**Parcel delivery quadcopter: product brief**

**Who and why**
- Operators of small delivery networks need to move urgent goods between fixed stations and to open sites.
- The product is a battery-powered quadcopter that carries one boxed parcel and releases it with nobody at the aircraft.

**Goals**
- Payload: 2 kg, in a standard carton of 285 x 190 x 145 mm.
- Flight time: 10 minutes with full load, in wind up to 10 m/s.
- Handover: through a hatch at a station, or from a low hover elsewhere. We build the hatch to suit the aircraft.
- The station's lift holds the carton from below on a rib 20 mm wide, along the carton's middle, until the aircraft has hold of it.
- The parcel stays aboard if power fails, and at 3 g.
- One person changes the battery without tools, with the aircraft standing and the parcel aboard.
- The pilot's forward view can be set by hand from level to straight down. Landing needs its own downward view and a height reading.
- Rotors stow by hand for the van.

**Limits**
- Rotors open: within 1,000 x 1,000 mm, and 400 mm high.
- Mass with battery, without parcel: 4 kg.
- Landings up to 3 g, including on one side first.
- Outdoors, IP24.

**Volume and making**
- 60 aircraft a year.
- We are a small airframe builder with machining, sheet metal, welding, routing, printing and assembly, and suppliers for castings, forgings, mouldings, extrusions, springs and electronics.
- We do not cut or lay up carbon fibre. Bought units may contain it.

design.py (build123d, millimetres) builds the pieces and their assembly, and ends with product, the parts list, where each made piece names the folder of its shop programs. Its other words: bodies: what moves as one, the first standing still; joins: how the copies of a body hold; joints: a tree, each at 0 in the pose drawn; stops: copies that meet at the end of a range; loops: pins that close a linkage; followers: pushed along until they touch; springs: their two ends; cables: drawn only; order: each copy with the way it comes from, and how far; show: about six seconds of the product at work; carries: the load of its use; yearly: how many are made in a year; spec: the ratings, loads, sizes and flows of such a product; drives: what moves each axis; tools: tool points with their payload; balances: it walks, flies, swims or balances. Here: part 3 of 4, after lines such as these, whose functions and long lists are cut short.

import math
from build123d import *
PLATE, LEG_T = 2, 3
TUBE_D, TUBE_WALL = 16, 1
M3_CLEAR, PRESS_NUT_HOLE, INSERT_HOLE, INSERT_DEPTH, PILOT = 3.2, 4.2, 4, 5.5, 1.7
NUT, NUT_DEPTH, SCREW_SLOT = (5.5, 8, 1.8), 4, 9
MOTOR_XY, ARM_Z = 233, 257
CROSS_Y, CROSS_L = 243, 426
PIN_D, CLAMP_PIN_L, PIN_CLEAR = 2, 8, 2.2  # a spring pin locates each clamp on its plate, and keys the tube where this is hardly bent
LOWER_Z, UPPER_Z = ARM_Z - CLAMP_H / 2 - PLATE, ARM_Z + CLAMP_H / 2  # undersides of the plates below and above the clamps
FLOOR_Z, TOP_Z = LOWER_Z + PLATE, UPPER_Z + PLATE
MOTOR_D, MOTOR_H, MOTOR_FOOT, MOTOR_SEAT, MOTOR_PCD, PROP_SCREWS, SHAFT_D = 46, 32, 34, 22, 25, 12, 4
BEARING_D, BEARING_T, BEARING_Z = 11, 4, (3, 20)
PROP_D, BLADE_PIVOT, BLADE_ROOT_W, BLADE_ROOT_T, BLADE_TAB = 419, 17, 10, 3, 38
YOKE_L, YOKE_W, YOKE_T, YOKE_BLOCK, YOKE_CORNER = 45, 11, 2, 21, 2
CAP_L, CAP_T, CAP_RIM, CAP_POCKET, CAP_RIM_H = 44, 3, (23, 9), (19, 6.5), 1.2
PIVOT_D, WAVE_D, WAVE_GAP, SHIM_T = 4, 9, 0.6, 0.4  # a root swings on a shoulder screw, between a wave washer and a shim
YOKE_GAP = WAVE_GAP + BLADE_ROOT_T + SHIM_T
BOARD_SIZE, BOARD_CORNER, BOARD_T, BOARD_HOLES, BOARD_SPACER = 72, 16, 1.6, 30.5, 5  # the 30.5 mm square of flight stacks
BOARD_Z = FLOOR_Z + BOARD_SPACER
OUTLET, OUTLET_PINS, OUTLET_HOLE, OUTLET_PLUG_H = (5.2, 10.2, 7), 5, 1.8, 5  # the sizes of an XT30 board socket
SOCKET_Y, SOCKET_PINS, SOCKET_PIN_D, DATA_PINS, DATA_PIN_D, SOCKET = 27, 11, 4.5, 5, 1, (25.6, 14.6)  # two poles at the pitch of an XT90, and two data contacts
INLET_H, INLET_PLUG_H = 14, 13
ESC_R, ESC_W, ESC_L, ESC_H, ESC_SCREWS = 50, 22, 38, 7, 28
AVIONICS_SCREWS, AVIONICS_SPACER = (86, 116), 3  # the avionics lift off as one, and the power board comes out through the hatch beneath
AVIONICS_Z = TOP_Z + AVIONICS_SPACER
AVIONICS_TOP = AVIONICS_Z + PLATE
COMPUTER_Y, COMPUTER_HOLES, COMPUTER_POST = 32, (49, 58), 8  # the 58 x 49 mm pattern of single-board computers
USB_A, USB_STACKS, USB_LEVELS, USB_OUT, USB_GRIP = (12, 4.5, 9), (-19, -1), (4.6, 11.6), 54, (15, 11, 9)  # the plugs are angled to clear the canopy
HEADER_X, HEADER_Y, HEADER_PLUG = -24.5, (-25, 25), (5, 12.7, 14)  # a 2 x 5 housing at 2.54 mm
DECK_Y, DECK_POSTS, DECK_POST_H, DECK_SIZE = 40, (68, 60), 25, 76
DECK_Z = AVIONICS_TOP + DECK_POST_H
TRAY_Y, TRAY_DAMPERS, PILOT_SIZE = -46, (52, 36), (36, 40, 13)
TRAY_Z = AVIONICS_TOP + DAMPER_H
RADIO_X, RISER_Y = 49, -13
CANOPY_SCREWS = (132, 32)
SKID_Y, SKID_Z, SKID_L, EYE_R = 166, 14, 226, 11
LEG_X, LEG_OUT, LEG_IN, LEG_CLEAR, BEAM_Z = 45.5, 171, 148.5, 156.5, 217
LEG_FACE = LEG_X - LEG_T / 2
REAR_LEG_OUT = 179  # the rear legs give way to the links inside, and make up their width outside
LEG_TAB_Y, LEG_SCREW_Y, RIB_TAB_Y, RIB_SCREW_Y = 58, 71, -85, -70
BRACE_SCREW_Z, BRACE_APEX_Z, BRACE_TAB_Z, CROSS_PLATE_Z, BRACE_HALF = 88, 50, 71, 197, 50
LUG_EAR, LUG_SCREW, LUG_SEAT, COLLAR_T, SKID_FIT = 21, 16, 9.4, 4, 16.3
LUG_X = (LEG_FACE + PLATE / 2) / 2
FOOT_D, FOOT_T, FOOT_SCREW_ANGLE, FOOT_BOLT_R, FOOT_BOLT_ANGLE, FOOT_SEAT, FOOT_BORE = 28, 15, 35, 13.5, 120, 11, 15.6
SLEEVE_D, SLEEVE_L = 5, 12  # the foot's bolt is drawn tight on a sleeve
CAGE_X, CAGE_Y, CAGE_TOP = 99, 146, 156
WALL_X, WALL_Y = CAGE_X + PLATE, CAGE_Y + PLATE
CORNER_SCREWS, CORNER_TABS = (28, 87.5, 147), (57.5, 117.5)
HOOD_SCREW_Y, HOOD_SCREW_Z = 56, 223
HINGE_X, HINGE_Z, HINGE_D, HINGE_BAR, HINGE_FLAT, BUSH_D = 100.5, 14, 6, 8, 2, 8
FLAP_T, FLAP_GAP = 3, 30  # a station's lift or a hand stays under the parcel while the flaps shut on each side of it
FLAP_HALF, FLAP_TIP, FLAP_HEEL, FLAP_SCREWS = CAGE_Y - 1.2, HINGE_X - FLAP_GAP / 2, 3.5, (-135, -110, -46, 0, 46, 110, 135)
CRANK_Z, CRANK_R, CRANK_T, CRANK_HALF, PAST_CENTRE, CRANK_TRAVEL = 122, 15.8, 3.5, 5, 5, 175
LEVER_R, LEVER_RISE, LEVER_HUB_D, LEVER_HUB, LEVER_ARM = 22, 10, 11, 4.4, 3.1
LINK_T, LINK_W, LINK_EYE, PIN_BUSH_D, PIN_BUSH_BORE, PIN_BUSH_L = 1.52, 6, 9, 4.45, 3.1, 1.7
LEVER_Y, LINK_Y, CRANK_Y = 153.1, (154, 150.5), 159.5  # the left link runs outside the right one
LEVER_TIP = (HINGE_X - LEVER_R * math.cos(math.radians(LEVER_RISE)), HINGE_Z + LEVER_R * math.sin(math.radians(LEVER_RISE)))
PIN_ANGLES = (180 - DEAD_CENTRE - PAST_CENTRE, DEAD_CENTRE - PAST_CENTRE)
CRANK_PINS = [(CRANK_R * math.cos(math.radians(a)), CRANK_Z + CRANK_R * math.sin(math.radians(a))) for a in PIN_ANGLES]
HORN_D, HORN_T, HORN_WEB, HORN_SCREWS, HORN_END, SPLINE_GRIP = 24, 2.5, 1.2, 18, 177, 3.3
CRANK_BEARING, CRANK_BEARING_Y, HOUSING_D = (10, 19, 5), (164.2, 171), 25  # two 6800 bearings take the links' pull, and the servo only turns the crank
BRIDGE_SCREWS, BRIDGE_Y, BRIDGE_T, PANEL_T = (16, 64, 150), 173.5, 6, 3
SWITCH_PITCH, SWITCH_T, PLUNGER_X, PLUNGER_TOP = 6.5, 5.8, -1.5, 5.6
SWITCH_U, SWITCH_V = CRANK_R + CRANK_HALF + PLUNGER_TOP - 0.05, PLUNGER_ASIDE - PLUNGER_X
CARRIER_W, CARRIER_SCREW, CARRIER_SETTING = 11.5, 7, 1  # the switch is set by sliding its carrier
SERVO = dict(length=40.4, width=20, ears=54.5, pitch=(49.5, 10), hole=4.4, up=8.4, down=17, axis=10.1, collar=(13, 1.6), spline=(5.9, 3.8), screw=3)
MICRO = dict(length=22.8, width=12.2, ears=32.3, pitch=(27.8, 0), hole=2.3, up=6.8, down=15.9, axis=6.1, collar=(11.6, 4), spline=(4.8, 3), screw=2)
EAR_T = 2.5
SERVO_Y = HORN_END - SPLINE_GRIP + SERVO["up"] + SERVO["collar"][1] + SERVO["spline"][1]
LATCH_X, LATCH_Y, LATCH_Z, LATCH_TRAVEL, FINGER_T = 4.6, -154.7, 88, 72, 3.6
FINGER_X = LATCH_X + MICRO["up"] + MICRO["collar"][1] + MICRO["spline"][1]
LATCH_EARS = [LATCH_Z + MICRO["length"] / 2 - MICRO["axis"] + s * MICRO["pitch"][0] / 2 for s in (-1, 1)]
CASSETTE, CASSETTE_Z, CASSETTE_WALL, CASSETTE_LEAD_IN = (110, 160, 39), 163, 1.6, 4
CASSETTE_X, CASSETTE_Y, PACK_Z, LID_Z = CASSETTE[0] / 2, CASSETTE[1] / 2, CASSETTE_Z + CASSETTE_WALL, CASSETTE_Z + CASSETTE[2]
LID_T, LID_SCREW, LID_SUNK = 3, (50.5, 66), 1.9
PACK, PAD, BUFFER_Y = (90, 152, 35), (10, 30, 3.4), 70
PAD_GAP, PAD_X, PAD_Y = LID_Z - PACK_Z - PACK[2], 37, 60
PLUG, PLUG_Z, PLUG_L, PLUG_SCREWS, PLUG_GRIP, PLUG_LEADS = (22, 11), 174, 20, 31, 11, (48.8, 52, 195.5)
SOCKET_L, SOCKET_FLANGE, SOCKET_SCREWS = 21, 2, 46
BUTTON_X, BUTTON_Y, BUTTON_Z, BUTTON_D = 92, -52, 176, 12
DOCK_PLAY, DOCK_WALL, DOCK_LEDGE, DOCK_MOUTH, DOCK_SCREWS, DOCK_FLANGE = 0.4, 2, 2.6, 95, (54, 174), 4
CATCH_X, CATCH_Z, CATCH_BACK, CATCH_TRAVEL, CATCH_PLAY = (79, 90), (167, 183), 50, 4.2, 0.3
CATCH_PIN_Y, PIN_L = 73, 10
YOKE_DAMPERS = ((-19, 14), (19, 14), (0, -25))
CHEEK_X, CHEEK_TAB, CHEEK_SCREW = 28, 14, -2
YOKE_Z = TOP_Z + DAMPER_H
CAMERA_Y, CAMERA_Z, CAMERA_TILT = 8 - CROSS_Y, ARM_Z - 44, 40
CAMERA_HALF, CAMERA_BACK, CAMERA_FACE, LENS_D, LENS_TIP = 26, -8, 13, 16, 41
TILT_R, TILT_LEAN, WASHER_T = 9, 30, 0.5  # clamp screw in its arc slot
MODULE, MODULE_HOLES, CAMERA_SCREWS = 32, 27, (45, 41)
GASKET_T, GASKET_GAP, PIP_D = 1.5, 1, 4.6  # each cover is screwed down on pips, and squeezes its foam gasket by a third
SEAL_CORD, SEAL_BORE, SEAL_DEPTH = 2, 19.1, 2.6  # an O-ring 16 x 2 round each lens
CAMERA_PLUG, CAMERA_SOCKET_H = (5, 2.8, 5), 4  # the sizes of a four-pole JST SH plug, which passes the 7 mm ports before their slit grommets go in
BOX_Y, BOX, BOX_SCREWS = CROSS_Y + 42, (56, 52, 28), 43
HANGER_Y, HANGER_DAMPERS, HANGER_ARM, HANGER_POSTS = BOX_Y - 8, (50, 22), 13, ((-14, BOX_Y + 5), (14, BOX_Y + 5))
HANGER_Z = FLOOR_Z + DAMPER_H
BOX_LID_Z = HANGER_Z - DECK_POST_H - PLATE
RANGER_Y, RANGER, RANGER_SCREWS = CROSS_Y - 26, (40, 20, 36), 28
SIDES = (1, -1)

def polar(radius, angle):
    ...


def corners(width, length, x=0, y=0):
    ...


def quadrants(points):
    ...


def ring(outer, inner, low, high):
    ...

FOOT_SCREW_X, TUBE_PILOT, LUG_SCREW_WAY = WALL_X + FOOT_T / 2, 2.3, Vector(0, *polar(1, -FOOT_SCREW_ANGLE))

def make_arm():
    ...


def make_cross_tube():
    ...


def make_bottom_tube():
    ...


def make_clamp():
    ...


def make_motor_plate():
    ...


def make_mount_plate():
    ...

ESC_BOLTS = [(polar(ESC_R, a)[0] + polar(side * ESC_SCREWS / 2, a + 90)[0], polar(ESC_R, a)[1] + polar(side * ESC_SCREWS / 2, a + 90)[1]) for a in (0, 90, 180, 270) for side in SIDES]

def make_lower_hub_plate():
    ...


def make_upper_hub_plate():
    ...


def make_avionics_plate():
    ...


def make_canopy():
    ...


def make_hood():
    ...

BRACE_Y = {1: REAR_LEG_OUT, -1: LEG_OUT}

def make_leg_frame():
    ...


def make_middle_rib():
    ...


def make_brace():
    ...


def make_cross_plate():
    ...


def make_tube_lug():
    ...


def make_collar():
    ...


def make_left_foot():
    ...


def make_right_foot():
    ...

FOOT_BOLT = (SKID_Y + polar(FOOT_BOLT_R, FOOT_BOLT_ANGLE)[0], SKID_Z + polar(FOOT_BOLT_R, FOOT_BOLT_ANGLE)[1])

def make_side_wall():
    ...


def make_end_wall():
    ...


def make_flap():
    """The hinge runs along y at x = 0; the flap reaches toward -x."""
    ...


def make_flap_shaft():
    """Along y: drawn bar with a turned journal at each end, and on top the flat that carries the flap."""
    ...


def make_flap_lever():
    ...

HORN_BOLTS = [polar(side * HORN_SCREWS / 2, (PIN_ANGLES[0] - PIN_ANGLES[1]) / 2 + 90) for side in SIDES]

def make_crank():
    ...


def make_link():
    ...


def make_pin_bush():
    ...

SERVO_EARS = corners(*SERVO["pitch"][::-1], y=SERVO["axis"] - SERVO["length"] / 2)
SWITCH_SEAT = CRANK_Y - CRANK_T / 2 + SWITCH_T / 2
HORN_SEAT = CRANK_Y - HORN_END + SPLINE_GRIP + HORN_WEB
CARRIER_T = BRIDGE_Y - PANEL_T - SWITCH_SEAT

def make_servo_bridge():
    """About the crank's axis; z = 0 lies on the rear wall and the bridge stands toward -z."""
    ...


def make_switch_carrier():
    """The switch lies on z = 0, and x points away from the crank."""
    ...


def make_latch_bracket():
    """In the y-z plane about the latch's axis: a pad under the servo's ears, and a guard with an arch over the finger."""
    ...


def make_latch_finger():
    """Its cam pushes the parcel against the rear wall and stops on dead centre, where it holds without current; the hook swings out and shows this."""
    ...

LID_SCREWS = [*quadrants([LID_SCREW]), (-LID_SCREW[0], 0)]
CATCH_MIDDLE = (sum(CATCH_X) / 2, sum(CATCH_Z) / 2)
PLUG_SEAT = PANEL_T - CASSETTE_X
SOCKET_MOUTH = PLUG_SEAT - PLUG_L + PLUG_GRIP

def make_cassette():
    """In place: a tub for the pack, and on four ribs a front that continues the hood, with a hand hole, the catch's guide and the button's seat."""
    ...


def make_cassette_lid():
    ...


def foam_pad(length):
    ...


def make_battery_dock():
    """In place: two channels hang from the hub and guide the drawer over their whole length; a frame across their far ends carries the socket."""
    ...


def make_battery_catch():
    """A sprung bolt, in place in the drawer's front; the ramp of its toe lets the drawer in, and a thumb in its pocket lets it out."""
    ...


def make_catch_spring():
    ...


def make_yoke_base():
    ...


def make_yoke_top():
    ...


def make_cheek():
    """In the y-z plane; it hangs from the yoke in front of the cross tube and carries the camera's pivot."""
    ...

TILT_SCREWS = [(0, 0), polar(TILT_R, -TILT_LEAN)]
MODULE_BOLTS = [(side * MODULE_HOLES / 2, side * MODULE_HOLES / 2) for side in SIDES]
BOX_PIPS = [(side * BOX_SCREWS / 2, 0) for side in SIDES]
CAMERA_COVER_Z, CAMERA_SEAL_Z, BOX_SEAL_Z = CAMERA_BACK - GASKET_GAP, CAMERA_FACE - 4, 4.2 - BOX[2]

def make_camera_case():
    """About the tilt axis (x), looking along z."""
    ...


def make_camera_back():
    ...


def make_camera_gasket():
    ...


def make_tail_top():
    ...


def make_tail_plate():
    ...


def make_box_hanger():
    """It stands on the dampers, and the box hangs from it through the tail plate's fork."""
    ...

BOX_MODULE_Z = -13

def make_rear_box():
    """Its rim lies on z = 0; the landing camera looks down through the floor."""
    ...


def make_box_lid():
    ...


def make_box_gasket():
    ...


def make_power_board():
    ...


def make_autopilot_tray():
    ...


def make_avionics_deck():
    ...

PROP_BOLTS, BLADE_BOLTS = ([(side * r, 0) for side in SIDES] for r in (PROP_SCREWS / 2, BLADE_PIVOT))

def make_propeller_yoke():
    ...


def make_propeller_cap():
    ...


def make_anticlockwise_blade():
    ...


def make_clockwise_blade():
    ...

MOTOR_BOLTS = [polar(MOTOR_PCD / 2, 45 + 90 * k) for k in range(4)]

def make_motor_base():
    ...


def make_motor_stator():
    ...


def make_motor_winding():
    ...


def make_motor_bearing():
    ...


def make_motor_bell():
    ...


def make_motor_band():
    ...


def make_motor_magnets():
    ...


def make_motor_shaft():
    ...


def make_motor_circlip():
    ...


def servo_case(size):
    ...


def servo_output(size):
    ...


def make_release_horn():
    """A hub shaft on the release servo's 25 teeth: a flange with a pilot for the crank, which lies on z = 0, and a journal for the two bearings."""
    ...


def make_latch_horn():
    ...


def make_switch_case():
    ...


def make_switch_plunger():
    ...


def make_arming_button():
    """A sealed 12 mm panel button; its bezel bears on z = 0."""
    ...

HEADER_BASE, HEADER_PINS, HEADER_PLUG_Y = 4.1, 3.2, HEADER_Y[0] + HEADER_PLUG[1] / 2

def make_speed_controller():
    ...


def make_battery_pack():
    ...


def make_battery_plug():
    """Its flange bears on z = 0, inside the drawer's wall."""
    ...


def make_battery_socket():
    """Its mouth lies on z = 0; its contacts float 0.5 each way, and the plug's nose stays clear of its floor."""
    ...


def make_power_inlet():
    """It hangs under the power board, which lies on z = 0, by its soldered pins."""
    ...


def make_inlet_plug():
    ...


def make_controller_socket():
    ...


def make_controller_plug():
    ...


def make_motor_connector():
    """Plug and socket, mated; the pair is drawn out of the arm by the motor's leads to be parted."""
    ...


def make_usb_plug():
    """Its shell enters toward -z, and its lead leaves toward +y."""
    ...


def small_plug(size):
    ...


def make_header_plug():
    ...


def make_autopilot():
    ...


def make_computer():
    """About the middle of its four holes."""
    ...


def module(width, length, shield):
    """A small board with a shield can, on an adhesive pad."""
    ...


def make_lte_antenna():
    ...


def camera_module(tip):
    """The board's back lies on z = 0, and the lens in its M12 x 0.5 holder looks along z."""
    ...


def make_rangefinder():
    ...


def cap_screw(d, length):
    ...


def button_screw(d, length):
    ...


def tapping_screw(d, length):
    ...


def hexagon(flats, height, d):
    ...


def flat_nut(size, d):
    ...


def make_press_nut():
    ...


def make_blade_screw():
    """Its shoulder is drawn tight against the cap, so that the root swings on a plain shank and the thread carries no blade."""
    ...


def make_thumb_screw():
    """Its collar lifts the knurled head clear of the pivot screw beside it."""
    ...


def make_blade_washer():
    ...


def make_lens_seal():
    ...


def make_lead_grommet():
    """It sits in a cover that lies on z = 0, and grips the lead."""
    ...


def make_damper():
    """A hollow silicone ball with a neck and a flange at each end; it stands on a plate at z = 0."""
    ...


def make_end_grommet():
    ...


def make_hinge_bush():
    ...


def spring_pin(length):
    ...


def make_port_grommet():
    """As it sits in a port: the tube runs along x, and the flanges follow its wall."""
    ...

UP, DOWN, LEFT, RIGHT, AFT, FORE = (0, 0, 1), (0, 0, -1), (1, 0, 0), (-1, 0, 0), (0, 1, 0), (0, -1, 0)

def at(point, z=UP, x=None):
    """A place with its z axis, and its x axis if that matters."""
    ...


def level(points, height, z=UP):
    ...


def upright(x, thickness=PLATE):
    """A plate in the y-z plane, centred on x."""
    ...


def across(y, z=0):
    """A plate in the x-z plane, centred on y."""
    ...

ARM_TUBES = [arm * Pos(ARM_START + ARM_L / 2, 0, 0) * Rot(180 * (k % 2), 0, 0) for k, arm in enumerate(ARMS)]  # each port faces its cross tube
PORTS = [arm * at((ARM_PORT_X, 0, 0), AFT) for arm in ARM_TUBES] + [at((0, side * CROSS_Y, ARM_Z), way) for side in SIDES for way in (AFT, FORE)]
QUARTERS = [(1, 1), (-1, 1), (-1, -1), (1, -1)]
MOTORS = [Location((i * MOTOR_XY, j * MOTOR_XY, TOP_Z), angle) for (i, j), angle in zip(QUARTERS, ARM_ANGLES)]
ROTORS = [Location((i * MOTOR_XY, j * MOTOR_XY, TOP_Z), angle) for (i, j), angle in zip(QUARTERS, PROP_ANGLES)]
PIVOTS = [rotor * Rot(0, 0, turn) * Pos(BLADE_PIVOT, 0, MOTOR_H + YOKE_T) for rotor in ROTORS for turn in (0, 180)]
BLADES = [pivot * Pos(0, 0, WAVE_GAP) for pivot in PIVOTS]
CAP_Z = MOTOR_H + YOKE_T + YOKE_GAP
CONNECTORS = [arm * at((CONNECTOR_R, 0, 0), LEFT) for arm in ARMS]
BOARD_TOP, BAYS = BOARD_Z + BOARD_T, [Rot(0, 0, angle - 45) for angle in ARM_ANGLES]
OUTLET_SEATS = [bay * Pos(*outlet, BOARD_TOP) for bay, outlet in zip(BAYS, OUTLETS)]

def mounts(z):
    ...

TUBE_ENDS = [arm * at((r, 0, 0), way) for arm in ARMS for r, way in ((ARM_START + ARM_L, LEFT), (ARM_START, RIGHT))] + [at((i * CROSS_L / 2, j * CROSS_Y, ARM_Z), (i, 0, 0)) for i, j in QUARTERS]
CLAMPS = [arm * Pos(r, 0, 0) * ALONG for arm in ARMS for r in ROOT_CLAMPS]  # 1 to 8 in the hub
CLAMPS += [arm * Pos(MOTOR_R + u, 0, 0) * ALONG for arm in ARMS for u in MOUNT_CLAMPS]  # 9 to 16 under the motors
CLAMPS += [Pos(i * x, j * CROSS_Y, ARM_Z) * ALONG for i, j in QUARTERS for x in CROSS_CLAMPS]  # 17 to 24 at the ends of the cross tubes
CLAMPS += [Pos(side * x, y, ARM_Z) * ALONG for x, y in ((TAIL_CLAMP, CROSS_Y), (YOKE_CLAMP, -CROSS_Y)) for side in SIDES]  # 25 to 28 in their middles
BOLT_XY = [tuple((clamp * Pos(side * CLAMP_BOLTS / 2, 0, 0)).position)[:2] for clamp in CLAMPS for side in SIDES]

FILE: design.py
CLAMP_PINS = [clamp * at((0, TUBE_WALL - TUBE_D / 2 if k % 2 == 0 or k >= 24 else -TUBE_D / 2 - 0.3, 0), AFT) for k, clamp in enumerate(CLAMPS)]

# Each joint between plates: the point on the slotted edge, the way out of it, and the slotted plate's normal
HUB_JOINTS = [((x, y, LOWER_Z), UP, LEFT) for x, y in [*quadrants([(LEG_X, LEG_SCREW_Y)]), (0, RIB_SCREW_Y)]]
CAGE_JOINTS = [((i * CAGE_X, j * (CAGE_Y + PLATE / 2), z), (i, 0, 0), AFT) for i in SIDES for j in SIDES for z in CORNER_SCREWS]
LEG_JOINTS = [((x, -LEG_OUT, z), FORE, LEFT) for x, z in ((-LEG_X, BRACE_SCREW_Z), (LEG_X, BRACE_SCREW_Z), (0, BRACE_APEX_Z), (-LEG_X, CROSS_PLATE_Z), (LEG_X, CROSS_PLATE_Z), (0, CROSS_PLATE_Z))]
LEG_JOINTS += [((side * LEG_X, y, z), AFT, LEFT) for y, z in ((REAR_LEG_OUT, BRACE_SCREW_Z), (LEG_OUT, CROSS_PLATE_Z)) for side in SIDES]
YOKE_JOINTS = [((side * CHEEK_X, CHEEK_SCREW - CROSS_Y, YOKE_Z + PLATE / 2), (side, 0, 0), UP) for side in SIDES]
JOINTS = [at(*joint) for joint in (*HUB_JOINTS, *CAGE_JOINTS, *LEG_JOINTS, *YOKE_JOINTS)]

FEET = [at((i * WALL_X, j * SKID_Y, SKID_Z), (i, 0, 0), (0, i, 0)) for i, j in QUARTERS]
FOOT_WAYS = [(0, j * polar(1, FOOT_SCREW_ANGLE)[0], polar(1, FOOT_SCREW_ANGLE)[1]) for i, j in QUARTERS]
LUG_SEATS = [at((i * LEG_FACE, j * SKID_Y, SKID_Z + LUG_SCREW), (i, 0, 0)) for i, j in QUARTERS]
HOOD_SEATS = [at((i * LEG_FACE, j * HOOD_SCREW_Y, HOOD_SCREW_Z), (i, 0, 0)) for i, j in QUARTERS]
FOOT_SEATS = [at((i * WALL_X, j * FOOT_BOLT[0], FOOT_BOLT[1]), (i, 0, 0)) for i, j in QUARTERS]
COLLARS = [at((i * (LEG_FACE + LEG_T), j * SKID_Y, SKID_Z), (i, 0, 0)) for i, j in QUARTERS]
ENDS = [Rot(0, 0, turn) for turn in (0, 180)]  # rear and front

PADS = [at((i * (PACK[0] / 2 + PAD_GAP), j * LID_SCREW[1], PACK_Z + PACK[2] / 2), (-i, 0, 0)) for i, j in QUARTERS]
PADS += [at((i * PAD_X, j * (PACK[1] / 2 + PAD_GAP), PACK_Z + PACK[2] / 2), (0, -j, 0)) for i, j in QUARTERS]
PADS += level(corners(2 * PAD_X, 2 * PAD_Y), LID_Z, DOWN)
PLUG_AT, SOCKET_AT, BUTTON_AT = at((PLUG_SEAT, 0, PLUG_Z), RIGHT), at((SOCKET_MOUTH, 0, PLUG_Z), RIGHT), at((BUTTON_X, BUTTON_Y, BUTTON_Z), LEFT)
SOCKET_SEATS = [SOCKET_AT * at((side * SOCKET_SCREWS / 2, 0, SOCKET_FLANGE), DOWN) for side in SIDES]
SPRING_SEAT = (CATCH_MIDDLE[0], CATCH_BACK, CATCH_MIDDLE[1])

CRANK_AT = at((0, CRANK_Y, CRANK_Z), FORE, (polar(1, PIN_ANGLES[1])[0], 0, polar(1, PIN_ANGLES[1])[1]))
SERVO_AT = at((0, SERVO_Y, CRANK_Z), FORE, UP)
BRIDGE_AT = at((0, WALL_Y, CRANK_Z), FORE, LEFT)
BEARING_SEATS = [at((0, y, CRANK_Z), AFT) for y in CRANK_BEARING_Y]
CARRIER_AT = CRANK_AT * Pos(SWITCH_U, SWITCH_V, CRANK_Y - SWITCH_SEAT)
CARRIER_SEAT = CARRIER_AT * at((CARRIER_SCREW, 0, -CARRIER_T), DOWN)
SWITCH_AT = CARRIER_AT * Rot(0, 0, 90)
LEVERS = [at((side * HINGE_X, LEVER_Y - side * LEVER_HUB / 2, HINGE_Z), (0, side, 0), (-side, 0, 0)) * Rot(0, 0, LEVER_RISE) for side in SIDES]
TIPS = [(side * LEVER_TIP[0], LEVER_TIP[1]) for side in SIDES]
LINKS = [at((pin[0], y + (PIN_BUSH_L + LINK_T) / 2, pin[1]), FORE, (tip[0] - pin[0], 0, tip[1] - pin[1])) for pin, tip, y in zip(CRANK_PINS, TIPS, LINK_Y)]
PIN_SEATS = [at((x, y + PIN_BUSH_L, z), FORE) for (x, z), y in zip(CRANK_PINS, LINK_Y)]
PIN_SEATS += [at((TIPS[0][0], LINK_Y[0], TIPS[0][1]), AFT), at((TIPS[1][0], LINK_Y[1] + PIN_BUSH_L, TIPS[1][1]), FORE)]
FLAP_Z = HINGE_Z - HINGE_FLAT - FLAP_T

LATCH_AT = at((LATCH_X, LATCH_Y, LATCH_Z), LEFT, DOWN)
FINGER_AT = at((FINGER_X, LATCH_Y, LATCH_Z), LEFT, AFT)
CAMERA_AT = at((0, CAMERA_Y, CAMERA_Z), (0, -polar(1, CAMERA_TILT)[0], -polar(1, CAMERA_TILT)[1]), LEFT)
TILT_SEATS = [CAMERA_AT * at((side * CHEEK_X, y, z), (side, 0, 0)) for side in SIDES for y, z in TILT_SCREWS]
CAMERA_BACK_AT = CAMERA_AT * Pos(0, 0, CAMERA_COVER_Z - PLATE)
BOX_AT, BOX_LID_AT = Pos(0, BOX_Y, BOX_LID_Z - GASKET_GAP), Pos(0, BOX_Y, BOX_LID_Z)
LANDING_AT = BOX_AT * at((0, 0, BOX_MODULE_Z + 1.6), DOWN)
COMPUTER_POSTS, DECK_POST_XY = corners(*COMPUTER_HOLES, y=COMPUTER_Y), corners(*DECK_POSTS, y=DECK_Y)
COMPUTER_Z, DECK_TOP = AVIONICS_TOP + COMPUTER_POST, DECK_Z + PLATE
GNSS_Y, MODEM_Y, ANTENNA_X, ANTENNA_Y = 23, 59, 31, 44.5
USB_PORTS = [at((USB_STACKS[stack], COMPUTER_Y + USB_OUT, COMPUTER_Z + USB_LEVELS[upper]), AFT, RIGHT if upper else LEFT) for stack, upper in ((0, 0), (1, 0), (1, 1))]  # landing camera, front camera, modem
HEADER_AT = Pos(HEADER_X, COMPUTER_Y + HEADER_PLUG_Y, COMPUTER_Z + HEADER_BASE)


def placed(piece, places):
    return [place * piece for place in places]


def raised(places, z):
    return [place * Pos(0, 0, z) for place in places]


if __name__ == "__main__":
    press_nut, insert, damper, post = make_press_nut(), ring(INSERT_HOLE, 3, -4, 0), make_damper(), ring(6, 3, 0, DECK_POST_H)
    m3x5, m3x6, m3x8, m3x10, m3x14 = (button_screw(3, length) for length in (5, 6, 8, 10, 14))
    small_screw, tube_screw, long_pin = tapping_screw(2.2, 6.5), tapping_screw(2.9, 6.5), spring_pin(PIN_L)
    assembly = Compound(children=[
        # hub, arms and cross tubes
        Pos(0, 0, LOWER_Z) * make_lower_hub_plate(),  # Lower hub plate-1
        Pos(0, 0, UPPER_Z) * make_upper_hub_plate(),  # Upper hub plate-1
        *placed(make_arm(), ARM_TUBES),  # Arm
        *placed(make_end_grommet(), TUBE_ENDS),  # End grommet
        *placed(make_cross_tube(), [Pos(0, side * CROSS_Y, ARM_Z) for side in SIDES]),  # Cross tube

        *placed(make_port_grommet(), PORTS),  # Port grommet
        *placed(make_clamp(), CLAMPS),  # Clamp
        *placed(spring_pin(CLAMP_PIN_L), CLAMP_PINS),  # Clamp pin
        *placed(cap_screw(3, 30), level(BOLT_XY[:-4], LOWER_Z, DOWN) + level(BOLT_XY[-4:], FLOOR_Z, DOWN)),  # Clamp bolt
        *placed(press_nut, level(BOLT_XY, TOP_Z) + level(corners(BOARD_HOLES, BOARD_HOLES), LOWER_Z, DOWN) + level(corners(*AVIONICS_SCREWS), UPPER_Z, DOWN) + level(corners(*DOCK_SCREWS), FLOOR_Z)),  # Press nut
        *placed(make_motor_plate(), mounts(UPPER_Z)),  # Motor plate
        *placed(make_mount_plate(), mounts(LOWER_Z)),  # Mount plate
        # motors and propellers
        *placed(make_motor_base(), MOTORS),  # Motor base
        *placed(make_motor_stator(), MOTORS),  # Motor stator
        *placed(make_motor_winding(), MOTORS),  # Motor winding
        *placed(make_motor_bearing(), [motor * Pos(0, 0, z) for motor in MOTORS for z in BEARING_Z]),  # Motor bearing
        *placed(make_motor_bell(), ROTORS),  # Motor bell
        *placed(make_motor_band(), ROTORS),  # Motor band
        *placed(make_motor_magnets(), ROTORS),  # Motor magnets
        *placed(make_motor_shaft(), ROTORS),  # Motor shaft
        *placed(make_motor_circlip(), ROTORS),  # Motor circlip
        *placed(m3x6, [motor * place for motor in MOTORS for place in level(MOTOR_BOLTS, -PLATE, DOWN)]),  # Motor screw
        *placed(make_propeller_yoke(), raised(ROTORS, MOTOR_H)),  # Propeller yoke
        *placed(make_propeller_cap(), raised(ROTORS, CAP_Z)),  # Propeller cap
        *placed(make_anticlockwise_blade(), BLADES[0:2] + BLADES[4:6]),  # Anticlockwise blade
        *placed(make_clockwise_blade(), BLADES[2:4] + BLADES[6:8]),  # Clockwise blade
        *placed(make_blade_washer(), PIVOTS),  # Blade washer
        *placed(ring(WAVE_D, PIVOT_D + 0.1, 0, SHIM_T), raised(BLADES, BLADE_ROOT_T)),  # Blade shim
        *placed(make_blade_screw(), [rotor * place for rotor in ROTORS for place in level(BLADE_BOLTS, MOTOR_H, DOWN)]),  # Blade screw
        *placed(m3x14, [rotor * place for rotor in ROTORS for place in level(PROP_BOLTS, CAP_Z + CAP_T)]),  # Propeller screw
        # power
        Pos(0, 0, BOARD_Z) * make_power_board(),  # Power board-1
        *placed(ring(6, M3_CLEAR, 0, BOARD_SPACER), level(corners(BOARD_HOLES, BOARD_HOLES), FLOOR_Z)),  # Board spacer
        *placed(m3x10, level(corners(BOARD_HOLES, BOARD_HOLES), BOARD_Z + BOARD_T)),  # Board screw
        Pos(0, SOCKET_Y, BOARD_Z) * make_power_inlet(),  # Power inlet-1
        Pos(0, SOCKET_Y, BOARD_Z - INLET_H) * make_inlet_plug(),  # Inlet plug-1
        *placed(make_controller_socket(), OUTLET_SEATS),  # Controller socket
        *placed(make_controller_plug(), raised(OUTLET_SEATS, OUTLET[2])),  # Controller plug
        *placed(make_motor_connector(), CONNECTORS),  # Motor connector
        *placed(make_speed_controller(), [bay * Pos(ESC_R, 0, FLOOR_Z) for bay in BAYS]),  # Speed controller
        *placed(m3x6, level(ESC_BOLTS, LOWER_Z, DOWN)),  # Controller screw
        # battery
        Location() * make_cassette(),  # Cassette-1
        Pos(0, 0, LID_Z) * make_cassette_lid(),  # Cassette lid-1
        Pos(0, 0, PACK_Z) * make_battery_pack(),  # Battery pack-1
        PLUG_AT * make_battery_plug(),  # Battery plug-1
        *placed(m3x6, [PLUG_AT * Pos(side * PLUG_SCREWS / 2, 0, PANEL_T) for side in SIDES]),  # Plug screw
        *placed(foam_pad(PAD[1]), PADS),  # Foam pad
        *placed(small_screw, level(LID_SCREWS, LID_Z + LID_T - LID_SUNK)),  # Lid screw
        BUTTON_AT * make_arming_button(),  # Arming button-1
        BUTTON_AT * Pos(0, 0, -PANEL_T - 2) * hexagon(14, 2, BUTTON_D),  # Button nut-1
        Location() * make_battery_catch(),  # Battery catch-1
        at((CATCH_MIDDLE[0], CATCH_PIN_Y, CASSETTE_Z), DOWN, AFT) * long_pin,  # Catch pin-1
        at(SPRING_SEAT, FORE) * make_catch_spring(),  # Catch spring-1
        Location() * make_battery_dock(),  # Battery dock-1
        *placed(m3x8, level(corners(*DOCK_SCREWS), LOWER_Z - DOCK_FLANGE, DOWN)),  # Dock screw
        *placed(foam_pad(PAD[0]), [at((-CASSETTE_X - PAD_GAP, side * BUFFER_Y, PLUG_Z), LEFT) for side in SIDES]),  # Buffer
        SOCKET_AT * make_battery_socket(),  # Battery socket-1
        *placed(insert, SOCKET_SEATS),  # Dock insert
        *placed(m3x6, raised(SOCKET_SEATS, SOCKET_FLANGE)),  # Socket screw
        # avionics
        *placed(ring(6, M3_CLEAR, 0, AVIONICS_SPACER), level(corners(*AVIONICS_SCREWS), TOP_Z)),  # Avionics spacer
        Pos(0, 0, AVIONICS_Z) * make_avionics_plate(),  # Avionics plate-1
        *placed(m3x10, level(corners(*AVIONICS_SCREWS), AVIONICS_TOP)),  # Avionics screw
        *placed(damper, level(corners(*TRAY_DAMPERS, y=TRAY_Y), AVIONICS_TOP)),  # Damper
        Pos(0, TRAY_Y, TRAY_Z) * make_autopilot_tray(),  # Autopilot tray-1
        Pos(0, TRAY_Y, TRAY_Z + PLATE) * make_autopilot(),  # Autopilot-1
        *placed(hexagon(5, COMPUTER_POST, 2.5), level(COMPUTER_POSTS, AVIONICS_TOP)),  # Computer post
        *placed(button_screw(2.5, 5), level(COMPUTER_POSTS, AVIONICS_Z, DOWN) + level(COMPUTER_POSTS, COMPUTER_Z + 1.6)),  # Computer screw
        Pos(0, COMPUTER_Y, COMPUTER_Z) * make_computer(),  # Computer-1
        *placed(make_usb_plug(), USB_PORTS),  # USB plug
        HEADER_AT * make_header_plug(),  # Header plug-1
        *placed(post, level(DECK_POST_XY, AVIONICS_TOP)),  # Deck post
        *placed(m3x8, level(DECK_POST_XY, AVIONICS_Z, DOWN) + level(DECK_POST_XY, DECK_TOP)),  # Deck screw
        Pos(0, DECK_Y, DECK_Z) * make_avionics_deck(),  # Avionics deck-1
        Pos(0, GNSS_Y, DECK_TOP) * module(36, 36, (25, 25, 9)),  # Satellite receiver-1
        Pos(0, MODEM_Y, DECK_TOP) * module(46, 30, (32, 26, 3)),  # LTE modem-1
        *placed(make_lte_antenna(), level([(side * ANTENNA_X, ANTENNA_Y) for side in SIDES], DECK_TOP)),  # LTE antenna
        Pos(RADIO_X, -8, TOP_Z) * module(18, 32, (14, 18, 3)),  # Backup radio-1
        Location() * make_canopy(),  # Canopy-1
        *placed(insert, level(corners(*CANOPY_SCREWS), FLOOR_Z, DOWN)),  # Canopy insert
        *placed(m3x6, level(corners(*CANOPY_SCREWS), LOWER_Z, DOWN)),  # Canopy screw
        # legs and hood
        *placed(make_leg_frame(), [upright(side * LEG_X, LEG_T) for side in SIDES]),  # Leg frame
        upright(0) * make_middle_rib(),  # Middle rib-1
        *placed(make_brace(), [across(side * (BRACE_Y[side] + PLATE / 2)) for side in SIDES]),  # Brace
        *placed(make_cross_plate(), [across(side * (LEG_OUT + PLATE / 2), CROSS_PLATE_Z) for side in SIDES]),  # Cross plate
        *placed(m3x10, raised(JOINTS, PLATE)),  # Joint screw
        *placed(flat_nut(NUT, 3), raised(JOINTS, -NUT_DEPTH - NUT[2])),  # Square nut
        Location() * make_hood(),  # Hood-1
        *placed(insert, HOOD_SEATS),  # Hood insert
        *placed(m3x8, raised(HOOD_SEATS, LEG_T)),  # Hood screw
        *placed(make_bottom_tube(), [end * Pos(0, SKID_Y, SKID_Z) * Rot(FOOT_SCREW_ANGLE - 90, 0, 0) for end in ENDS]),  # Bottom tube
        *placed(make_tube_lug(), [Pos(i * LUG_X, j * SKID_Y, SKID_Z) for i, j in QUARTERS]),  # Tube lug
        *placed(insert, LUG_SEATS),  # Lug insert
        *placed(m3x8, raised(LUG_SEATS, LEG_T)),  # Lug screw
        *placed(tube_screw, level([(i * LUG_X, j * SKID_Y) for i, j in QUARTERS], SKID_Z - LUG_SEAT, DOWN)),  # Tube screw
        *placed(make_collar(), COLLARS),  # Collar
        *placed(make_left_foot(), FEET[0::2]),  # Left foot
        *placed(make_right_foot(), FEET[1::2]),  # Right foot
        *placed(tube_screw, [at(Vector(i * FOOT_SCREW_X, j * SKID_Y, SKID_Z) + Vector(way) * FOOT_SEAT, way) for (i, j), way in zip(QUARTERS, FOOT_WAYS)]),  # Foot screw
        *placed(ring(SLEEVE_D, M3_CLEAR, 0, SLEEVE_L), FOOT_SEATS),  # Foot sleeve
        *placed(button_screw(3, 16), raised(FOOT_SEATS, SLEEVE_L)),  # Foot bolt
        *placed(press_nut, [at((i * CAGE_X, j * FOOT_BOLT[0], FOOT_BOLT[1]), (-i, 0, 0)) for i, j in QUARTERS]),  # Foot nut
        # cage and drop floor
        *placed(make_side_wall(), [upright(side * (CAGE_X + PLATE / 2)) for side in SIDES]),  # Side wall
        *placed(make_end_wall(), [across(side * (CAGE_Y + PLATE / 2)) for side in SIDES]),  # End wall
        *placed(make_hinge_bush(), [at((i * HINGE_X, j * CAGE_Y, HINGE_Z), (0, -j, 0)) for i, j in QUARTERS]),  # Hinge bush
        *placed(make_flap(), [Location((side * HINGE_X, 0, FLAP_Z), 90 - side * 90) for side in SIDES]),  # Flap
        *placed(make_flap_shaft(), [at((side * HINGE_X, 0, HINGE_Z), DOWN, RIGHT) for side in SIDES]),  # Flap shaft
        *placed(button_screw(2.5, 8), level([(side * HINGE_X, y) for side in SIDES for y in FLAP_SCREWS], FLAP_Z, DOWN)),  # Flap screw
        *placed(make_flap_lever(), LEVERS),  # Flap lever
        *placed(long_pin, level([(side * HINGE_X, LEVER_Y) for side in SIDES], HINGE_Z - PIN_L / 2, DOWN)),  # Lever pin
        *placed(make_link(), LINKS),  # Link
        *placed(make_pin_bush(), PIN_SEATS),  # Pin bush
        *placed(m3x5, raised(PIN_SEATS, PIN_BUSH_L)),  # Link screw
        CRANK_AT * make_crank(),  # Crank-1
        CRANK_AT * make_release_horn(),  # Release horn-1
        *placed(m3x6, [CRANK_AT * place for place in level(HORN_BOLTS, -HORN_T, DOWN)]),  # Crank screw
        CRANK_AT * Pos(0, 0, HORN_SEAT) * m3x6,  # Horn screw-1
        *placed(ring(CRANK_BEARING[1], 13.3, 0, CRANK_BEARING[2]), BEARING_SEATS),  # Crank bearing
        *placed(ring(12.9, CRANK_BEARING[0], 0, CRANK_BEARING[2]), BEARING_SEATS),  # Crank bearing inner ring
        SERVO_AT * servo_case(SERVO),  # Release servo-1
        SERVO_AT * servo_output(SERVO),  # Release servo output-1
        BRIDGE_AT * make_servo_bridge(),  # Servo bridge-1
        *placed(insert, [at((x, SERVO_Y - EAR_T, CRANK_Z + z), AFT) for x, z in SERVO_EARS] + [at((0, WALL_Y, z), FORE) for z in BRIDGE_SCREWS]),  # Bridge insert
        *placed(m3x6, [at((x, SERVO_Y, CRANK_Z + z), AFT) for x, z in SERVO_EARS] + [at((0, CAGE_Y, z), FORE) for z in BRIDGE_SCREWS]),  # Bridge screw
        CARRIER_AT * make_switch_carrier(),  # Switch carrier-1
        CARRIER_SEAT * insert,  # Carrier insert-1
        CARRIER_SEAT * Pos(0, 0, PANEL_T) * m3x8,  # Carrier screw-1
        SWITCH_AT * make_switch_case(),  # Closure switch-1
        SWITCH_AT * make_switch_plunger(),  # Switch plunger-1
        *placed(tapping_screw(2.2, 13), [SWITCH_AT * Pos(side * SWITCH_PITCH / 2, 0, SWITCH_T) for side in SIDES]),  # Switch screw
        # parcel latch
        at((PLATE / 2, LATCH_Y, LATCH_Z), LEFT, AFT) * make_latch_bracket(),  # Latch bracket-1
        LATCH_AT * servo_case(MICRO),  # Latch servo-1
        LATCH_AT * servo_output(MICRO),  # Latch servo output-1
        FINGER_AT * make_latch_horn(),  # Latch horn-1
        FINGER_AT * make_latch_finger(),  # Latch finger-1
        FINGER_AT * Pos(0, 0, FINGER_T) * cap_screw(2, 8),  # Finger screw-1
        *placed(cap_screw(2, 10), [at((LATCH_X + EAR_T, LATCH_Y, z), LEFT) for z in LATCH_EARS]),  # Latch screw
        *placed(flat_nut((4, 4, 1.2), 2), [at((-PLATE / 2, LATCH_Y, z), RIGHT) for z in LATCH_EARS]),  # Latch nut
        # front camera
        Pos(0, -CROSS_Y, UPPER_Z) * make_yoke_base(),  # Yoke base-1
        *placed(damper, level([(x, y - CROSS_Y) for x, y in YOKE_DAMPERS], TOP_Z)),  # Damper
        Pos(0, -CROSS_Y, YOKE_Z) * make_yoke_top(),  # Yoke top-1
        *placed(make_cheek(), [upright(side * (CHEEK_X + PLATE / 2)) for side in SIDES]),  # Cheek
        CAMERA_AT * make_camera_case(),  # Camera case-1
        CAMERA_AT * camera_module(LENS_TIP),  # Front camera-1
        CAMERA_BACK_AT * make_camera_back(),  # Camera back-1
        CAMERA_BACK_AT * Pos(0, 0, PLATE) * make_camera_gasket(),  # Camera gasket-1
        *placed(small_screw, [CAMERA_AT * place for place in level(MODULE_BOLTS, 0, DOWN) + level(corners(*CAMERA_SCREWS), CAMERA_COVER_Z - PLATE, DOWN)]),  # Camera screw
        *placed(insert, TILT_SEATS),  # Camera insert
        *placed(ring(7, M3_CLEAR, 0, WASHER_T), raised(TILT_SEATS, PLATE)),  # Tilt washer
        *placed(m3x6, raised(TILT_SEATS[0::2], PLATE + WASHER_T)),  # Tilt screw
        *placed(make_thumb_screw(), raised(TILT_SEATS[1::2], PLATE + WASHER_T)),  # Thumb screw
        # rear bracket
        Pos(0, CROSS_Y, UPPER_Z) * make_tail_top(),  # Tail top-1
        Pos(0, 0, LOWER_Z) * make_tail_plate(),  # Tail plate-1
        Pos(0, RANGER_Y, LOWER_Z) * make_rangefinder(),  # Rangefinder-1
        *placed(m3x6, level([(side * RANGER_SCREWS / 2, RANGER_Y) for side in SIDES], FLOOR_Z)),  # Rangefinder screw
        *placed(damper, level(corners(*HANGER_DAMPERS, y=HANGER_Y), FLOOR_Z)),  # Damper
        Pos(0, 0, HANGER_Z) * make_box_hanger(),  # Box hanger-1
        *placed(post, level(HANGER_POSTS, BOX_LID_Z + PLATE)),  # Box post
        *placed(m3x8, level(HANGER_POSTS, BOX_LID_Z, DOWN) + level(HANGER_POSTS, HANGER_Z + PLATE)),  # Post screw
        BOX_LID_AT * make_box_lid(),  # Box lid-1
        BOX_LID_AT * Pos(0, 0, -GASKET_T) * make_box_gasket(),  # Box gasket-1
        BOX_AT * make_rear_box(),  # Rear box-1
        LANDING_AT * camera_module(19),  # Landing camera-1
        *placed(small_screw, [LANDING_AT * place for place in level(MODULE_BOLTS, 0, DOWN)] + [BOX_LID_AT * place for place in level(BOX_PIPS, PLATE)]),  # Box screw
        # seals and plugs of both cameras
        *placed(make_lens_seal(), [CAMERA_AT * Pos(0, 0, CAMERA_SEAL_Z + SEAL_DEPTH - SEAL_CORD / 2), BOX_AT * Pos(0, 0, BOX_SEAL_Z - SEAL_DEPTH + SEAL_CORD / 2)]),  # Lens seal
        *placed(make_lead_grommet(), [CAMERA_BACK_AT, BOX_LID_AT]),  # Lead grommet
        *placed(small_plug(CAMERA_PLUG), raised([CAMERA_AT, LANDING_AT], -1 - CAMERA_PLUG[2])),  # Camera plug
    ])


# ---------------------------------------------------------------- product

def copies(name, first, last=None):
    return [f"{name}-{k}" for k in range(first, (last or first) + 1)]


def each(k, *names):
    return [f"{name}-{k}" for name in names]


def made(names, material, finish):
    return {name: {"folder": name.lower().replace(" ", "_"), "material": material, "finish": finish} for name in names}


def bought(name, material, finish, grams, *threads):
    return {"bought": name, "material": material, "finish": finish, "grams": grams, **({"threads": list(threads)} if threads else {})}


def standard(names, size):
    return {name: {"bought": size, "finish": "blackened steel"} for name in names}


def tapped(d, start, end, male=False):
    return {"male": male, "d": d, "pitch": {2: 0.4, 2.5: 0.45, 3: 0.5, 12: 0.75}[d], "from": list(start), "to": list(end)}


def spline_thread(size):
    top = size["up"] + size["collar"][1] + size["spline"][1]
    return tapped(size["screw"], (0, 0, top), (0, 0, top - 6))


MOTOR = "brushless outrunner motor 4114, 400 rpm/V, 22.2 V, 650 W"
RELEASE_SERVO, LATCH_SERVO = "low-profile digital servo 40 x 20, metal gears, gasketed, 180 deg, 6 V 2.5 A, 2 N m", "micro servo 23 x 12, metal gears, gasketed, 6 V 0.7 A, 0.18 N m"
SWITCH = "sealed subminiature microswitch IP67 12.8 x 6.5 x 5.8, pin plunger, potted leads, 30 V 0.1 A"
BATTERY = "lithium polymer smart battery 6S 22.2 V 8 Ah 25C, sealed, with 150 A fuse, solid-state main switch, balancing protection board, thermistor and data bus"
RED, BLACK, CARBON = "#d5101a paint", "black plastic", "#1b1b1d plastic"

PIECES = {
    **made(["Lower hub plate", "Upper hub plate", "Motor plate", "Mount plate", "Leg frame", "Middle rib", "Brace", "Cross plate", "Side wall", "End wall", "Flap", "Yoke base", "Yoke top",
            "Cheek", "Tail top", "Tail plate", "Box hanger", "Box lid", "Avionics plate", "Autopilot tray", "Avionics deck"], "phenolic laminate", CARBON),
    **made(["Arm", "Cross tube", "Bottom tube", "Clamp", "Propeller yoke", "Propeller cap", "Flap shaft", "Flap lever", "Crank"], "aluminium 7075-T6", "#1b1b1d anodised"),
    **made(["Canopy"], "PA12", "#232326 paint"),
    **made(["Hood", "Tube lug", "Collar", "Cassette", "Cassette lid", "Battery dock", "Battery catch", "Servo bridge", "Switch carrier", "Latch bracket", "Latch finger", "Camera case", "Camera back", "Rear box"], "PA12", CARBON),
    **made(["Left foot", "Right foot"], "rubber EPDM", "black rubber"),
    **made(["Link"], "stainless steel 304", "stainless steel 304"),
    **made(["Camera gasket", "Box gasket"], "foam", "black rubber"),
    **made(["Pin bush"], "brass C360", "brass C360"),
    **made(["Catch spring"], "stainless steel 304", "stainless steel 304"),
    **made(["Power board"], "FR4", "green plastic"),
    "Motor base": bought(MOTOR, "aluminium 6061-T6", RED, 17, *[tapped(3, (x, y, 0), (x, y, 4.5)) for x, y in MOTOR_BOLTS]),
    "Motor stator": bought(MOTOR, "electrical steel M270-35A", "blackened steel", 48),
    "Motor winding": bought(MOTOR, "copper", "#e6e2da paint", 30),
    "Motor bearing": bought(MOTOR, "bearing steel 100Cr6", "chrome", 1.7),
    "Motor bell": bought(MOTOR, "aluminium 6061-T6", RED, 11, *[tapped(3, (x, y, MOTOR_H), (x, y, MOTOR_H - 5.5)) for x, y in PROP_BOLTS]),
    "Motor band": bought(MOTOR, "mild steel S235", "black paint", 14),
    "Motor magnets": bought(MOTOR, "neodymium", "nickel", 17),
    "Motor shaft": bought(MOTOR, "stainless steel 420", "chrome", 3.4),
    "Motor circlip": bought(MOTOR, "spring steel", "blackened steel", 0.1),
    "Anticlockwise blade": bought("folding propeller blade 16.5 x 5.4 inch, carbon composite, anticlockwise", "PA6-GF30", "#3b3e43 plastic", 12),
    "Clockwise blade": bought("folding propeller blade 16.5 x 5.4 inch, carbon composite, clockwise", "PA6-GF30", "#3b3e43 plastic", 12),
    "Speed controller": bought("brushless speed controller 6S 40 A with current sensor, coated, on a heat sink", "aluminium 6061-T6", "black paint", 26, *[tapped(3, (0, side * ESC_SCREWS / 2, 0), (0, side * ESC_SCREWS / 2, 5)) for side in SIDES]),
    "Battery pack": bought(BATTERY, "PET", "#27407a plastic", 1040),
    "Battery plug": bought("blind-mate panel plug on the battery's leads, 2 poles and 2 data contacts, 90 A, 160 A for 10 s", "PA6", "yellow plastic", 10,
                           *[tapped(3, (side * PLUG_SCREWS / 2, 0, 0), (side * PLUG_SCREWS / 2, 0, -4)) for side in SIDES]),
    "Battery socket": bought("blind-mate panel socket with floating contacts, 2 poles and 2 data contacts, 90 A, 160 A for 10 s", "PA6", "yellow plastic", 12),
    "Power inlet": bought("keyed board socket XT90, 2 poles and 2 data contacts, 90 A, 160 A for 10 s", "PA6", "yellow plastic", 8),
    "Inlet plug": bought("keyed angled plug XT90, 2 poles and 2 data contacts, 90 A, 160 A for 10 s", "PA6", "yellow plastic", 9),
    "Controller socket": bought("keyed board socket XT30, 2 poles, 30 A", "PA6", "yellow plastic", 0.8),
    "Controller plug": bought("keyed angled plug XT30, 2 poles, 30 A", "PA6", "yellow plastic", 0.9),
    "Motor connector": bought("keyed round plug and socket, 3 poles, 30 A, mated", "PA6", BLACK, 2.5),
    "USB plug": bought("angled USB-A plug, moulded on its lead", "PVC", BLACK, 3),
    "Camera plug": bought("keyed plug JST SH, 4 poles", "PA6", "white plastic", 0.1),
    "Header plug": bought("keyed crimp housing 2 x 5, 2.54 mm", "PA6", BLACK, 0.9),
    "Foam pad": bought("self-adhesive closed-cell foam pad 10 x 30 x 3.4", "foam", "black rubber", 0.11),
    "Buffer": bought("self-adhesive closed-cell foam pad 10 x 10 x 3.4", "foam", "black rubber", 0.04),
    "Arming button": bought("sealed momentary push button 12 mm, 24 V 2 A", "PA6", "red plastic", 5, tapped(12, (0, 0, 0), (0, 0, -10), True)),
    "Button nut": bought("panel nut M12 x 0.75", "brass C360", "nickel", 1, tapped(12, (0, 0, 0), (0, 0, 2))),
    "Autopilot": bought("cased flight controller with inertial sensors and barometer, 5 V 2 W", "ABS", BLACK, 24),
    "Computer": bought("single-board computer 85 x 56 with heat sink, 5 V 6 W", "FR4", "green plastic", 50),
    "Satellite receiver": bought("satellite receiver module with patch antenna and compass, 5 V 0.3 W", "FR4", "#c9b48a plastic", 22),
    "LTE modem": bought("LTE modem module, USB, 5 V 2 W", "FR4", "grey plastic", 14),
    "LTE antenna": bought("adhesive flexible LTE antenna 44 x 10", "PET", BLACK, 1),
    "Backup radio": bought("radio receiver module 868 MHz, 5 V 0.2 W", "FR4", "blue plastic", 4),

    "Front camera": bought("USB board camera 32 x 32, M12 lens 12 mm, 5 V 1 W", "ABS", BLACK, 22),
    "Landing camera": bought("USB board camera 32 x 32, M12 lens 2.8 mm, 5 V 1 W", "ABS", BLACK, 14),
    "Rangefinder": bought("laser rangefinder 40 m, 5 V 0.6 W", "ABS", BLACK, 22, *[tapped(3, (side * RANGER_SCREWS / 2, 0, 0), (side * RANGER_SCREWS / 2, 0, -6)) for side in SIDES]),
    "Release servo": bought(RELEASE_SERVO, "PA6", BLACK, 58.8),
    "Release servo output": bought(RELEASE_SERVO, "steel C45", "steel C45", 1.2, spline_thread(SERVO)),
    "Release horn": bought("servo hub shaft, 25 teeth, journal 10, flange 24, aluminium", "aluminium 6061-T6", "black paint", 5.2),
    "Latch servo": bought(LATCH_SERVO, "PA6", BLACK, 12.7),
    "Latch servo output": bought(LATCH_SERVO, "brass C360", "brass C360", 0.7, spline_thread(MICRO)),
    "Latch horn": bought("single-arm micro servo horn, 21 teeth", "PA6", BLACK, 0.2),
    "Closure switch": bought(SWITCH, "PBT-GF30", BLACK, 0.5),
    "Switch plunger": bought(SWITCH, "acetal (POM)", "red plastic", 0.01),
    "Damper": bought("silicone damper ball, 7 mm necks, for 2 mm plates", "silicone", "black rubber", 0.8),
    "End grommet": bought("open rubber grommet for a 14 mm bore", "rubber EPDM", "black rubber", 0.7),
    "Port grommet": bought("rubber grommet for a 7 mm hole in a 1 mm wall", "rubber EPDM", "black rubber", 0.1),
    "Lead grommet": bought("slit sealing grommet for a 7 mm hole in a 2 mm wall and a 2.4 mm lead", "rubber EPDM", "black rubber", 0.2),
    "Lens seal": {"bought": "ORING 16x2", "material": "rubber EPDM"},
    **{name: {"bought": "BEARING 6800"} for name in ("Crank bearing", "Crank bearing inner ring")},
    "Blade screw": bought("low-head shoulder screw 4 x 6, M3 x 3, class 12.9", "alloy steel 42CrMo4", "blackened steel", 1.1, tapped(3, (0, 0, -YOKE_T - YOKE_GAP), (0, 0, -YOKE_T - YOKE_GAP - CAP_T), True)),
    "Blade washer": bought("light wave washer 4.3 x 9, free height 0.9, 25 N at 0.6", "stainless spring steel 301", "stainless steel 304", 0.1) | {"flexible": True},
    "Blade shim": bought("PTFE shim washer 4.1 x 9 x 0.4", "PTFE", "white plastic", 0.04),
    "Thumb screw": bought("knurled thumb screw M3 x 6 with collar, head 12, aluminium", "aluminium 6061-T6", "black paint", 1.2, tapped(3, (0, 0, 0), (0, 0, -6), True)),
    "Hinge bush": bought("flanged plain bush 6 x 8 x 4, flange 12, plastic", "acetal (POM)", BLACK, 0.22),
    **{name: bought("slotted spring pin ISO 8752 2 x 10, stainless", "stainless steel 420", "stainless steel 420", 0.15) | {"flexible": True} for name in ("Lever pin", "Catch pin")},
    "Clamp pin": bought("slotted spring pin ISO 8752 2 x 8, stainless", "stainless steel 420", "stainless steel 420", 0.12) | {"flexible": True},
    "Square nut": bought("flat oblong nut M3, 8 x 5.5 x 1.8", "mild steel S235", "blackened steel", 0.52, tapped(3, (0, 0, 0), (0, 0, NUT[2]))),
    "Latch nut": bought("square nut DIN 562 M2", "mild steel S235", "blackened steel", 0.12, tapped(2, (0, 0, 0), (0, 0, 1.2))),  # the servo's case keeps it from turning
    "Avionics spacer": bought("aluminium round spacer M3 x 3, plain, outside 6", "aluminium 6061-T6", "aluminium 6061-T6", 0.16),
    "Foot sleeve": bought("aluminium round spacer M3 x 12, plain, outside 5", "aluminium 6061-T6", "aluminium 6061-T6", 0.38),
    "Board spacer": bought("plain spacer 6 x 3.2 x 5, nylon", "PA6", "white plastic", 0.12),
    "Computer post": bought("hexagon standoff M2.5 x 8, tapped through", "brass C360", "brass C360", 1.1, tapped(2.5, (0, 0, 0), (0, 0, COMPUTER_POST))),
    **{name: bought("round standoff M3 x 25, tapped through, aluminium", "aluminium 6061-T6", "black paint", 1.5, tapped(3, (0, 0, 0), (0, 0, DECK_POST_H))) for name in ("Deck post", "Box post")},
    **{name: bought("broaching nut M3 for laminate, knurled shank for a 4.2 mm hole, 5.56 x 1.5", "stainless steel 303", "blackened steel", 0.28, tapped(3, (0, 0, -1.5), (0, 0, 1.5))) for name in ("Press nut", "Foot nut")},
    **{name: {"bought": "INSERT M3x4"} for name in ("Dock insert", "Canopy insert", "Hood insert", "Lug insert", "Bridge insert", "Carrier insert", "Camera insert")},
    **standard(["Clamp bolt"], "ISO4762 M3x30"),
    **standard(["Link screw"], "ISO7380 M3x5"),
    **standard(["Motor screw", "Controller screw", "Plug screw", "Socket screw", "Canopy screw", "Crank screw", "Horn screw", "Bridge screw", "Tilt screw", "Rangefinder screw"], "ISO7380 M3x6"),
    **standard(["Dock screw", "Deck screw", "Post screw", "Hood screw", "Lug screw", "Carrier screw"], "ISO7380 M3x8"),
    **standard(["Board screw", "Joint screw", "Avionics screw"], "ISO7380 M3x10"),
    **standard(["Propeller screw"], "ISO7380 M3x14"),
    **standard(["Foot bolt"], "ISO7380 M3x16"),
    **standard(["Computer screw"], "ISO7380 M2.5x5"),
    **standard(["Flap screw"], "ISO7380 M2.5x8"),
    **standard(["Finger screw"], "ISO4762 M2x8"),
    **standard(["Lid screw", "Camera screw", "Box screw"], "TAPPING 2.2x6.5"),
    **standard(["Latch screw"], "ISO4762 M2x10"),
    **standard(["Switch screw"], "TAPPING 2.2x13"),
    **standard(["Foot screw", "Tube screw"], "TAPPING 2.9x6.5"),
    **standard(["Tilt washer"], "DIN137 M3"),
}

ROTOR_NAMES = ["rear left rotor", "rear right rotor", "front right rotor", "front left rotor"]
HANDS = ("left", "right")


def stator(k):
    return [*each(k, "Motor base", "Motor stator", "Motor winding"), *copies("Motor bearing", 2 * k - 1, 2 * k)]


def bell(k):
    return each(k, "Motor bell", "Motor band", "Motor magnets", "Motor shaft", "Motor circlip")


def blades(k):
    first = 1 if k < 3 else 3
    return copies("Anticlockwise blade" if k % 2 else "Clockwise blade", first, first + 1)


FOLDS = [(f"{name[:-6]} blade {n}", blade, k, BLADES[2 * k + n - 3]) for k, name in enumerate(ROTOR_NAMES, 1) for n, blade in enumerate(blades(k), 1)]
BODIES = {
    "frame": ["Lower hub plate-1"],
    **{name: [*bell(k), *each(k, "Propeller yoke", "Propeller cap"), *[copy for piece in ("Blade screw", "Blade washer", "Blade shim", "Propeller screw") for copy in copies(piece, 2 * k - 1, 2 * k)]]
       for k, name in enumerate(ROTOR_NAMES, 1)},
    **{name: [blade] for name, blade, k, place in FOLDS},
    "crank": [*each(1, "Crank", "Release horn", "Horn screw", "Release servo output"), *copies("Crank screw", 1, 2), *copies("Crank bearing inner ring", 1, 2), *copies("Pin bush", 1, 2), *copies("Link screw", 1, 2)],
    **{f"{hand} link": each(k, "Link") for k, hand in enumerate(HANDS, 1)},
    **{f"{hand} flap": [*each(k, "Flap", "Flap shaft", "Flap lever", "Lever pin"), *copies("Flap screw", 7 * k - 6, 7 * k), *each(k + 2, "Pin bush", "Link screw")] for k, hand in enumerate(HANDS, 1)},
    "plunger": ["Switch plunger-1"],
    "finger": each(1, "Latch finger", "Latch horn", "Latch servo output", "Finger screw"),
    "camera": [*each(1, "Camera case", "Front camera", "Camera back", "Camera gasket", "Lens seal", "Lead grommet", "Camera plug"), *copies("Camera screw", 1, 6), *copies("Camera insert", 1, 4), *copies("Tilt washer", 1, 4), *copies("Tilt screw", 1, 2), *copies("Thumb screw", 1, 2)],
    "battery": [*each(1, "Cassette", "Cassette lid", "Battery pack", "Battery plug", "Arming button", "Button nut", "Catch pin", "Catch spring"), *copies("Plug screw", 1, 2), *copies("Foam pad", 1, 12),
                *copies("Lid screw", 1, 5)],
    "catch": ["Battery catch-1"],
}


def joined(first, second, how):
    """Each of the first copies with its share of the second."""
    return [[copy, second[k * len(second) // len(first)], how] for k, copy in enumerate(first)]


JOINS = [
    *joined(copies("Press nut", 1, 16), ["Upper hub plate-1"], "press"),
    *joined(copies("Press nut", 17, 32), copies("Motor plate", 1, 4), "press"),
    *joined(copies("Press nut", 33, 48), copies("Motor plate", 1, 4), "press"),
    *joined(copies("Press nut", 49, 56), ["Tail top-1", "Yoke base-1"], "press"),
    *joined([*copies("Press nut", 57, 60), *copies("Press nut", 65, 68)], ["Lower hub plate-1"], "press"),
    *joined(copies("Press nut", 61, 64), ["Upper hub plate-1"], "press"),
    *[join for start in (1, 9) for join in joined(copies("Clamp", start, start + 7), copies("Arm", 1, 4), "clamp")],
    *[join for start, last in ((17, 24), (25, 28)) for join in joined(copies("Clamp", start, last), copies("Cross tube", 1, 2), "clamp")],
    *joined(copies("End grommet", 1, 8), copies("Arm", 1, 4), "press"),
    *joined(copies("End grommet", 9, 12), copies("Cross tube", 1, 2), "press"),
    *joined(copies("Port grommet", 1, 4), copies("Arm", 1, 4), "snap"),
    *joined(copies("Port grommet", 5, 8), copies("Cross tube", 1, 2), "snap"),
    *[[f"Foot nut-{k}", f"Side wall-{1 if i > 0 else 2}", "press"] for k, (i, j) in enumerate(QUARTERS, 1)],
    *joined(copies("Clamp pin", 1, 28), copies("Clamp", 1, 28), "press"),
    ["Catch pin-1", "Cassette-1", "press"],
    *joined(copies("Crank bearing", 1, 2), ["Servo bridge-1"], "glue"),
    *joined(copies("Crank bearing inner ring", 1, 2), ["Release horn-1"], "press"),
    *joined(copies("Lead grommet", 1, 2), each(1, "Camera back", "Box lid"), "snap"),
    # Plugs hold by the grip of their contacts
    ["Inlet plug-1", "Power inlet-1", "press"],
    *joined(copies("Controller plug", 1, 4), copies("Controller socket", 1, 4), "press"),
    *joined([*copies("USB plug", 1, 3), "Header plug-1"], ["Computer-1"], "press"),
    *joined(copies("Camera plug", 1, 2), each(1, "Front camera", "Landing camera"), "press"),
    *[[f"Motor connector-{k}", f"End grommet-{2 * k - 1}", "press"] for k in range(1, 5)],
    # The knurled inserts are melted in
    *joined(copies("Dock insert", 1, 2), ["Battery dock-1"], "press"),
    ["Carrier insert-1", "Switch carrier-1", "press"],
    *joined(copies("Canopy insert", 1, 4), ["Canopy-1"], "press"),
    *joined(copies("Hood insert", 1, 4), ["Hood-1"], "press"),
    *joined(copies("Lug insert", 1, 4), copies("Tube lug", 1, 4), "press"),
    *joined(copies("Bridge insert", 1, 7), ["Servo bridge-1"], "press"),
    *joined(copies("Camera insert", 1, 4), ["Camera case-1"], "press"),
    *[[f"Collar-{k}", f"Leg frame-{1 if i > 0 else 2}", "glue"] for k, (i, j) in enumerate(QUARTERS, 1)],
    *joined(copies("Hinge bush", 1, 4), copies("End wall", 1, 2), "press"),
    *joined(copies("Lever pin", 1, 2), copies("Flap shaft", 1, 2), "press"),
    *[join for first, last, plates in ((1, 4, ("Avionics plate", "Autopilot tray")), (5, 7, ("Yoke base", "Yoke top")), (8, 11, ("Tail plate", "Box hanger"))) for plate in plates
      for join in joined(copies("Damper", first, last), each(1, plate), "snap")],
    # These stick by their own adhesive backs or by foam tape
    *joined(copies("Foam pad", 1, 8), ["Cassette-1"], "glue"),
    *joined(copies("Foam pad", 9, 12), ["Cassette lid-1"], "glue"),
    *joined(copies("Buffer", 1, 2), ["Battery dock-1"], "glue"),
    *joined(each(1, "Camera gasket", "Box gasket"), each(1, "Camera back", "Box lid"), "glue"),
    *joined([*each(1, "Satellite receiver", "LTE modem"), *copies("LTE antenna", 1, 2)], ["Avionics deck-1"], "glue"),
    ["Autopilot-1", "Autopilot tray-1", "glue"],
    ["Backup radio-1", "Upper hub plate-1", "glue"],
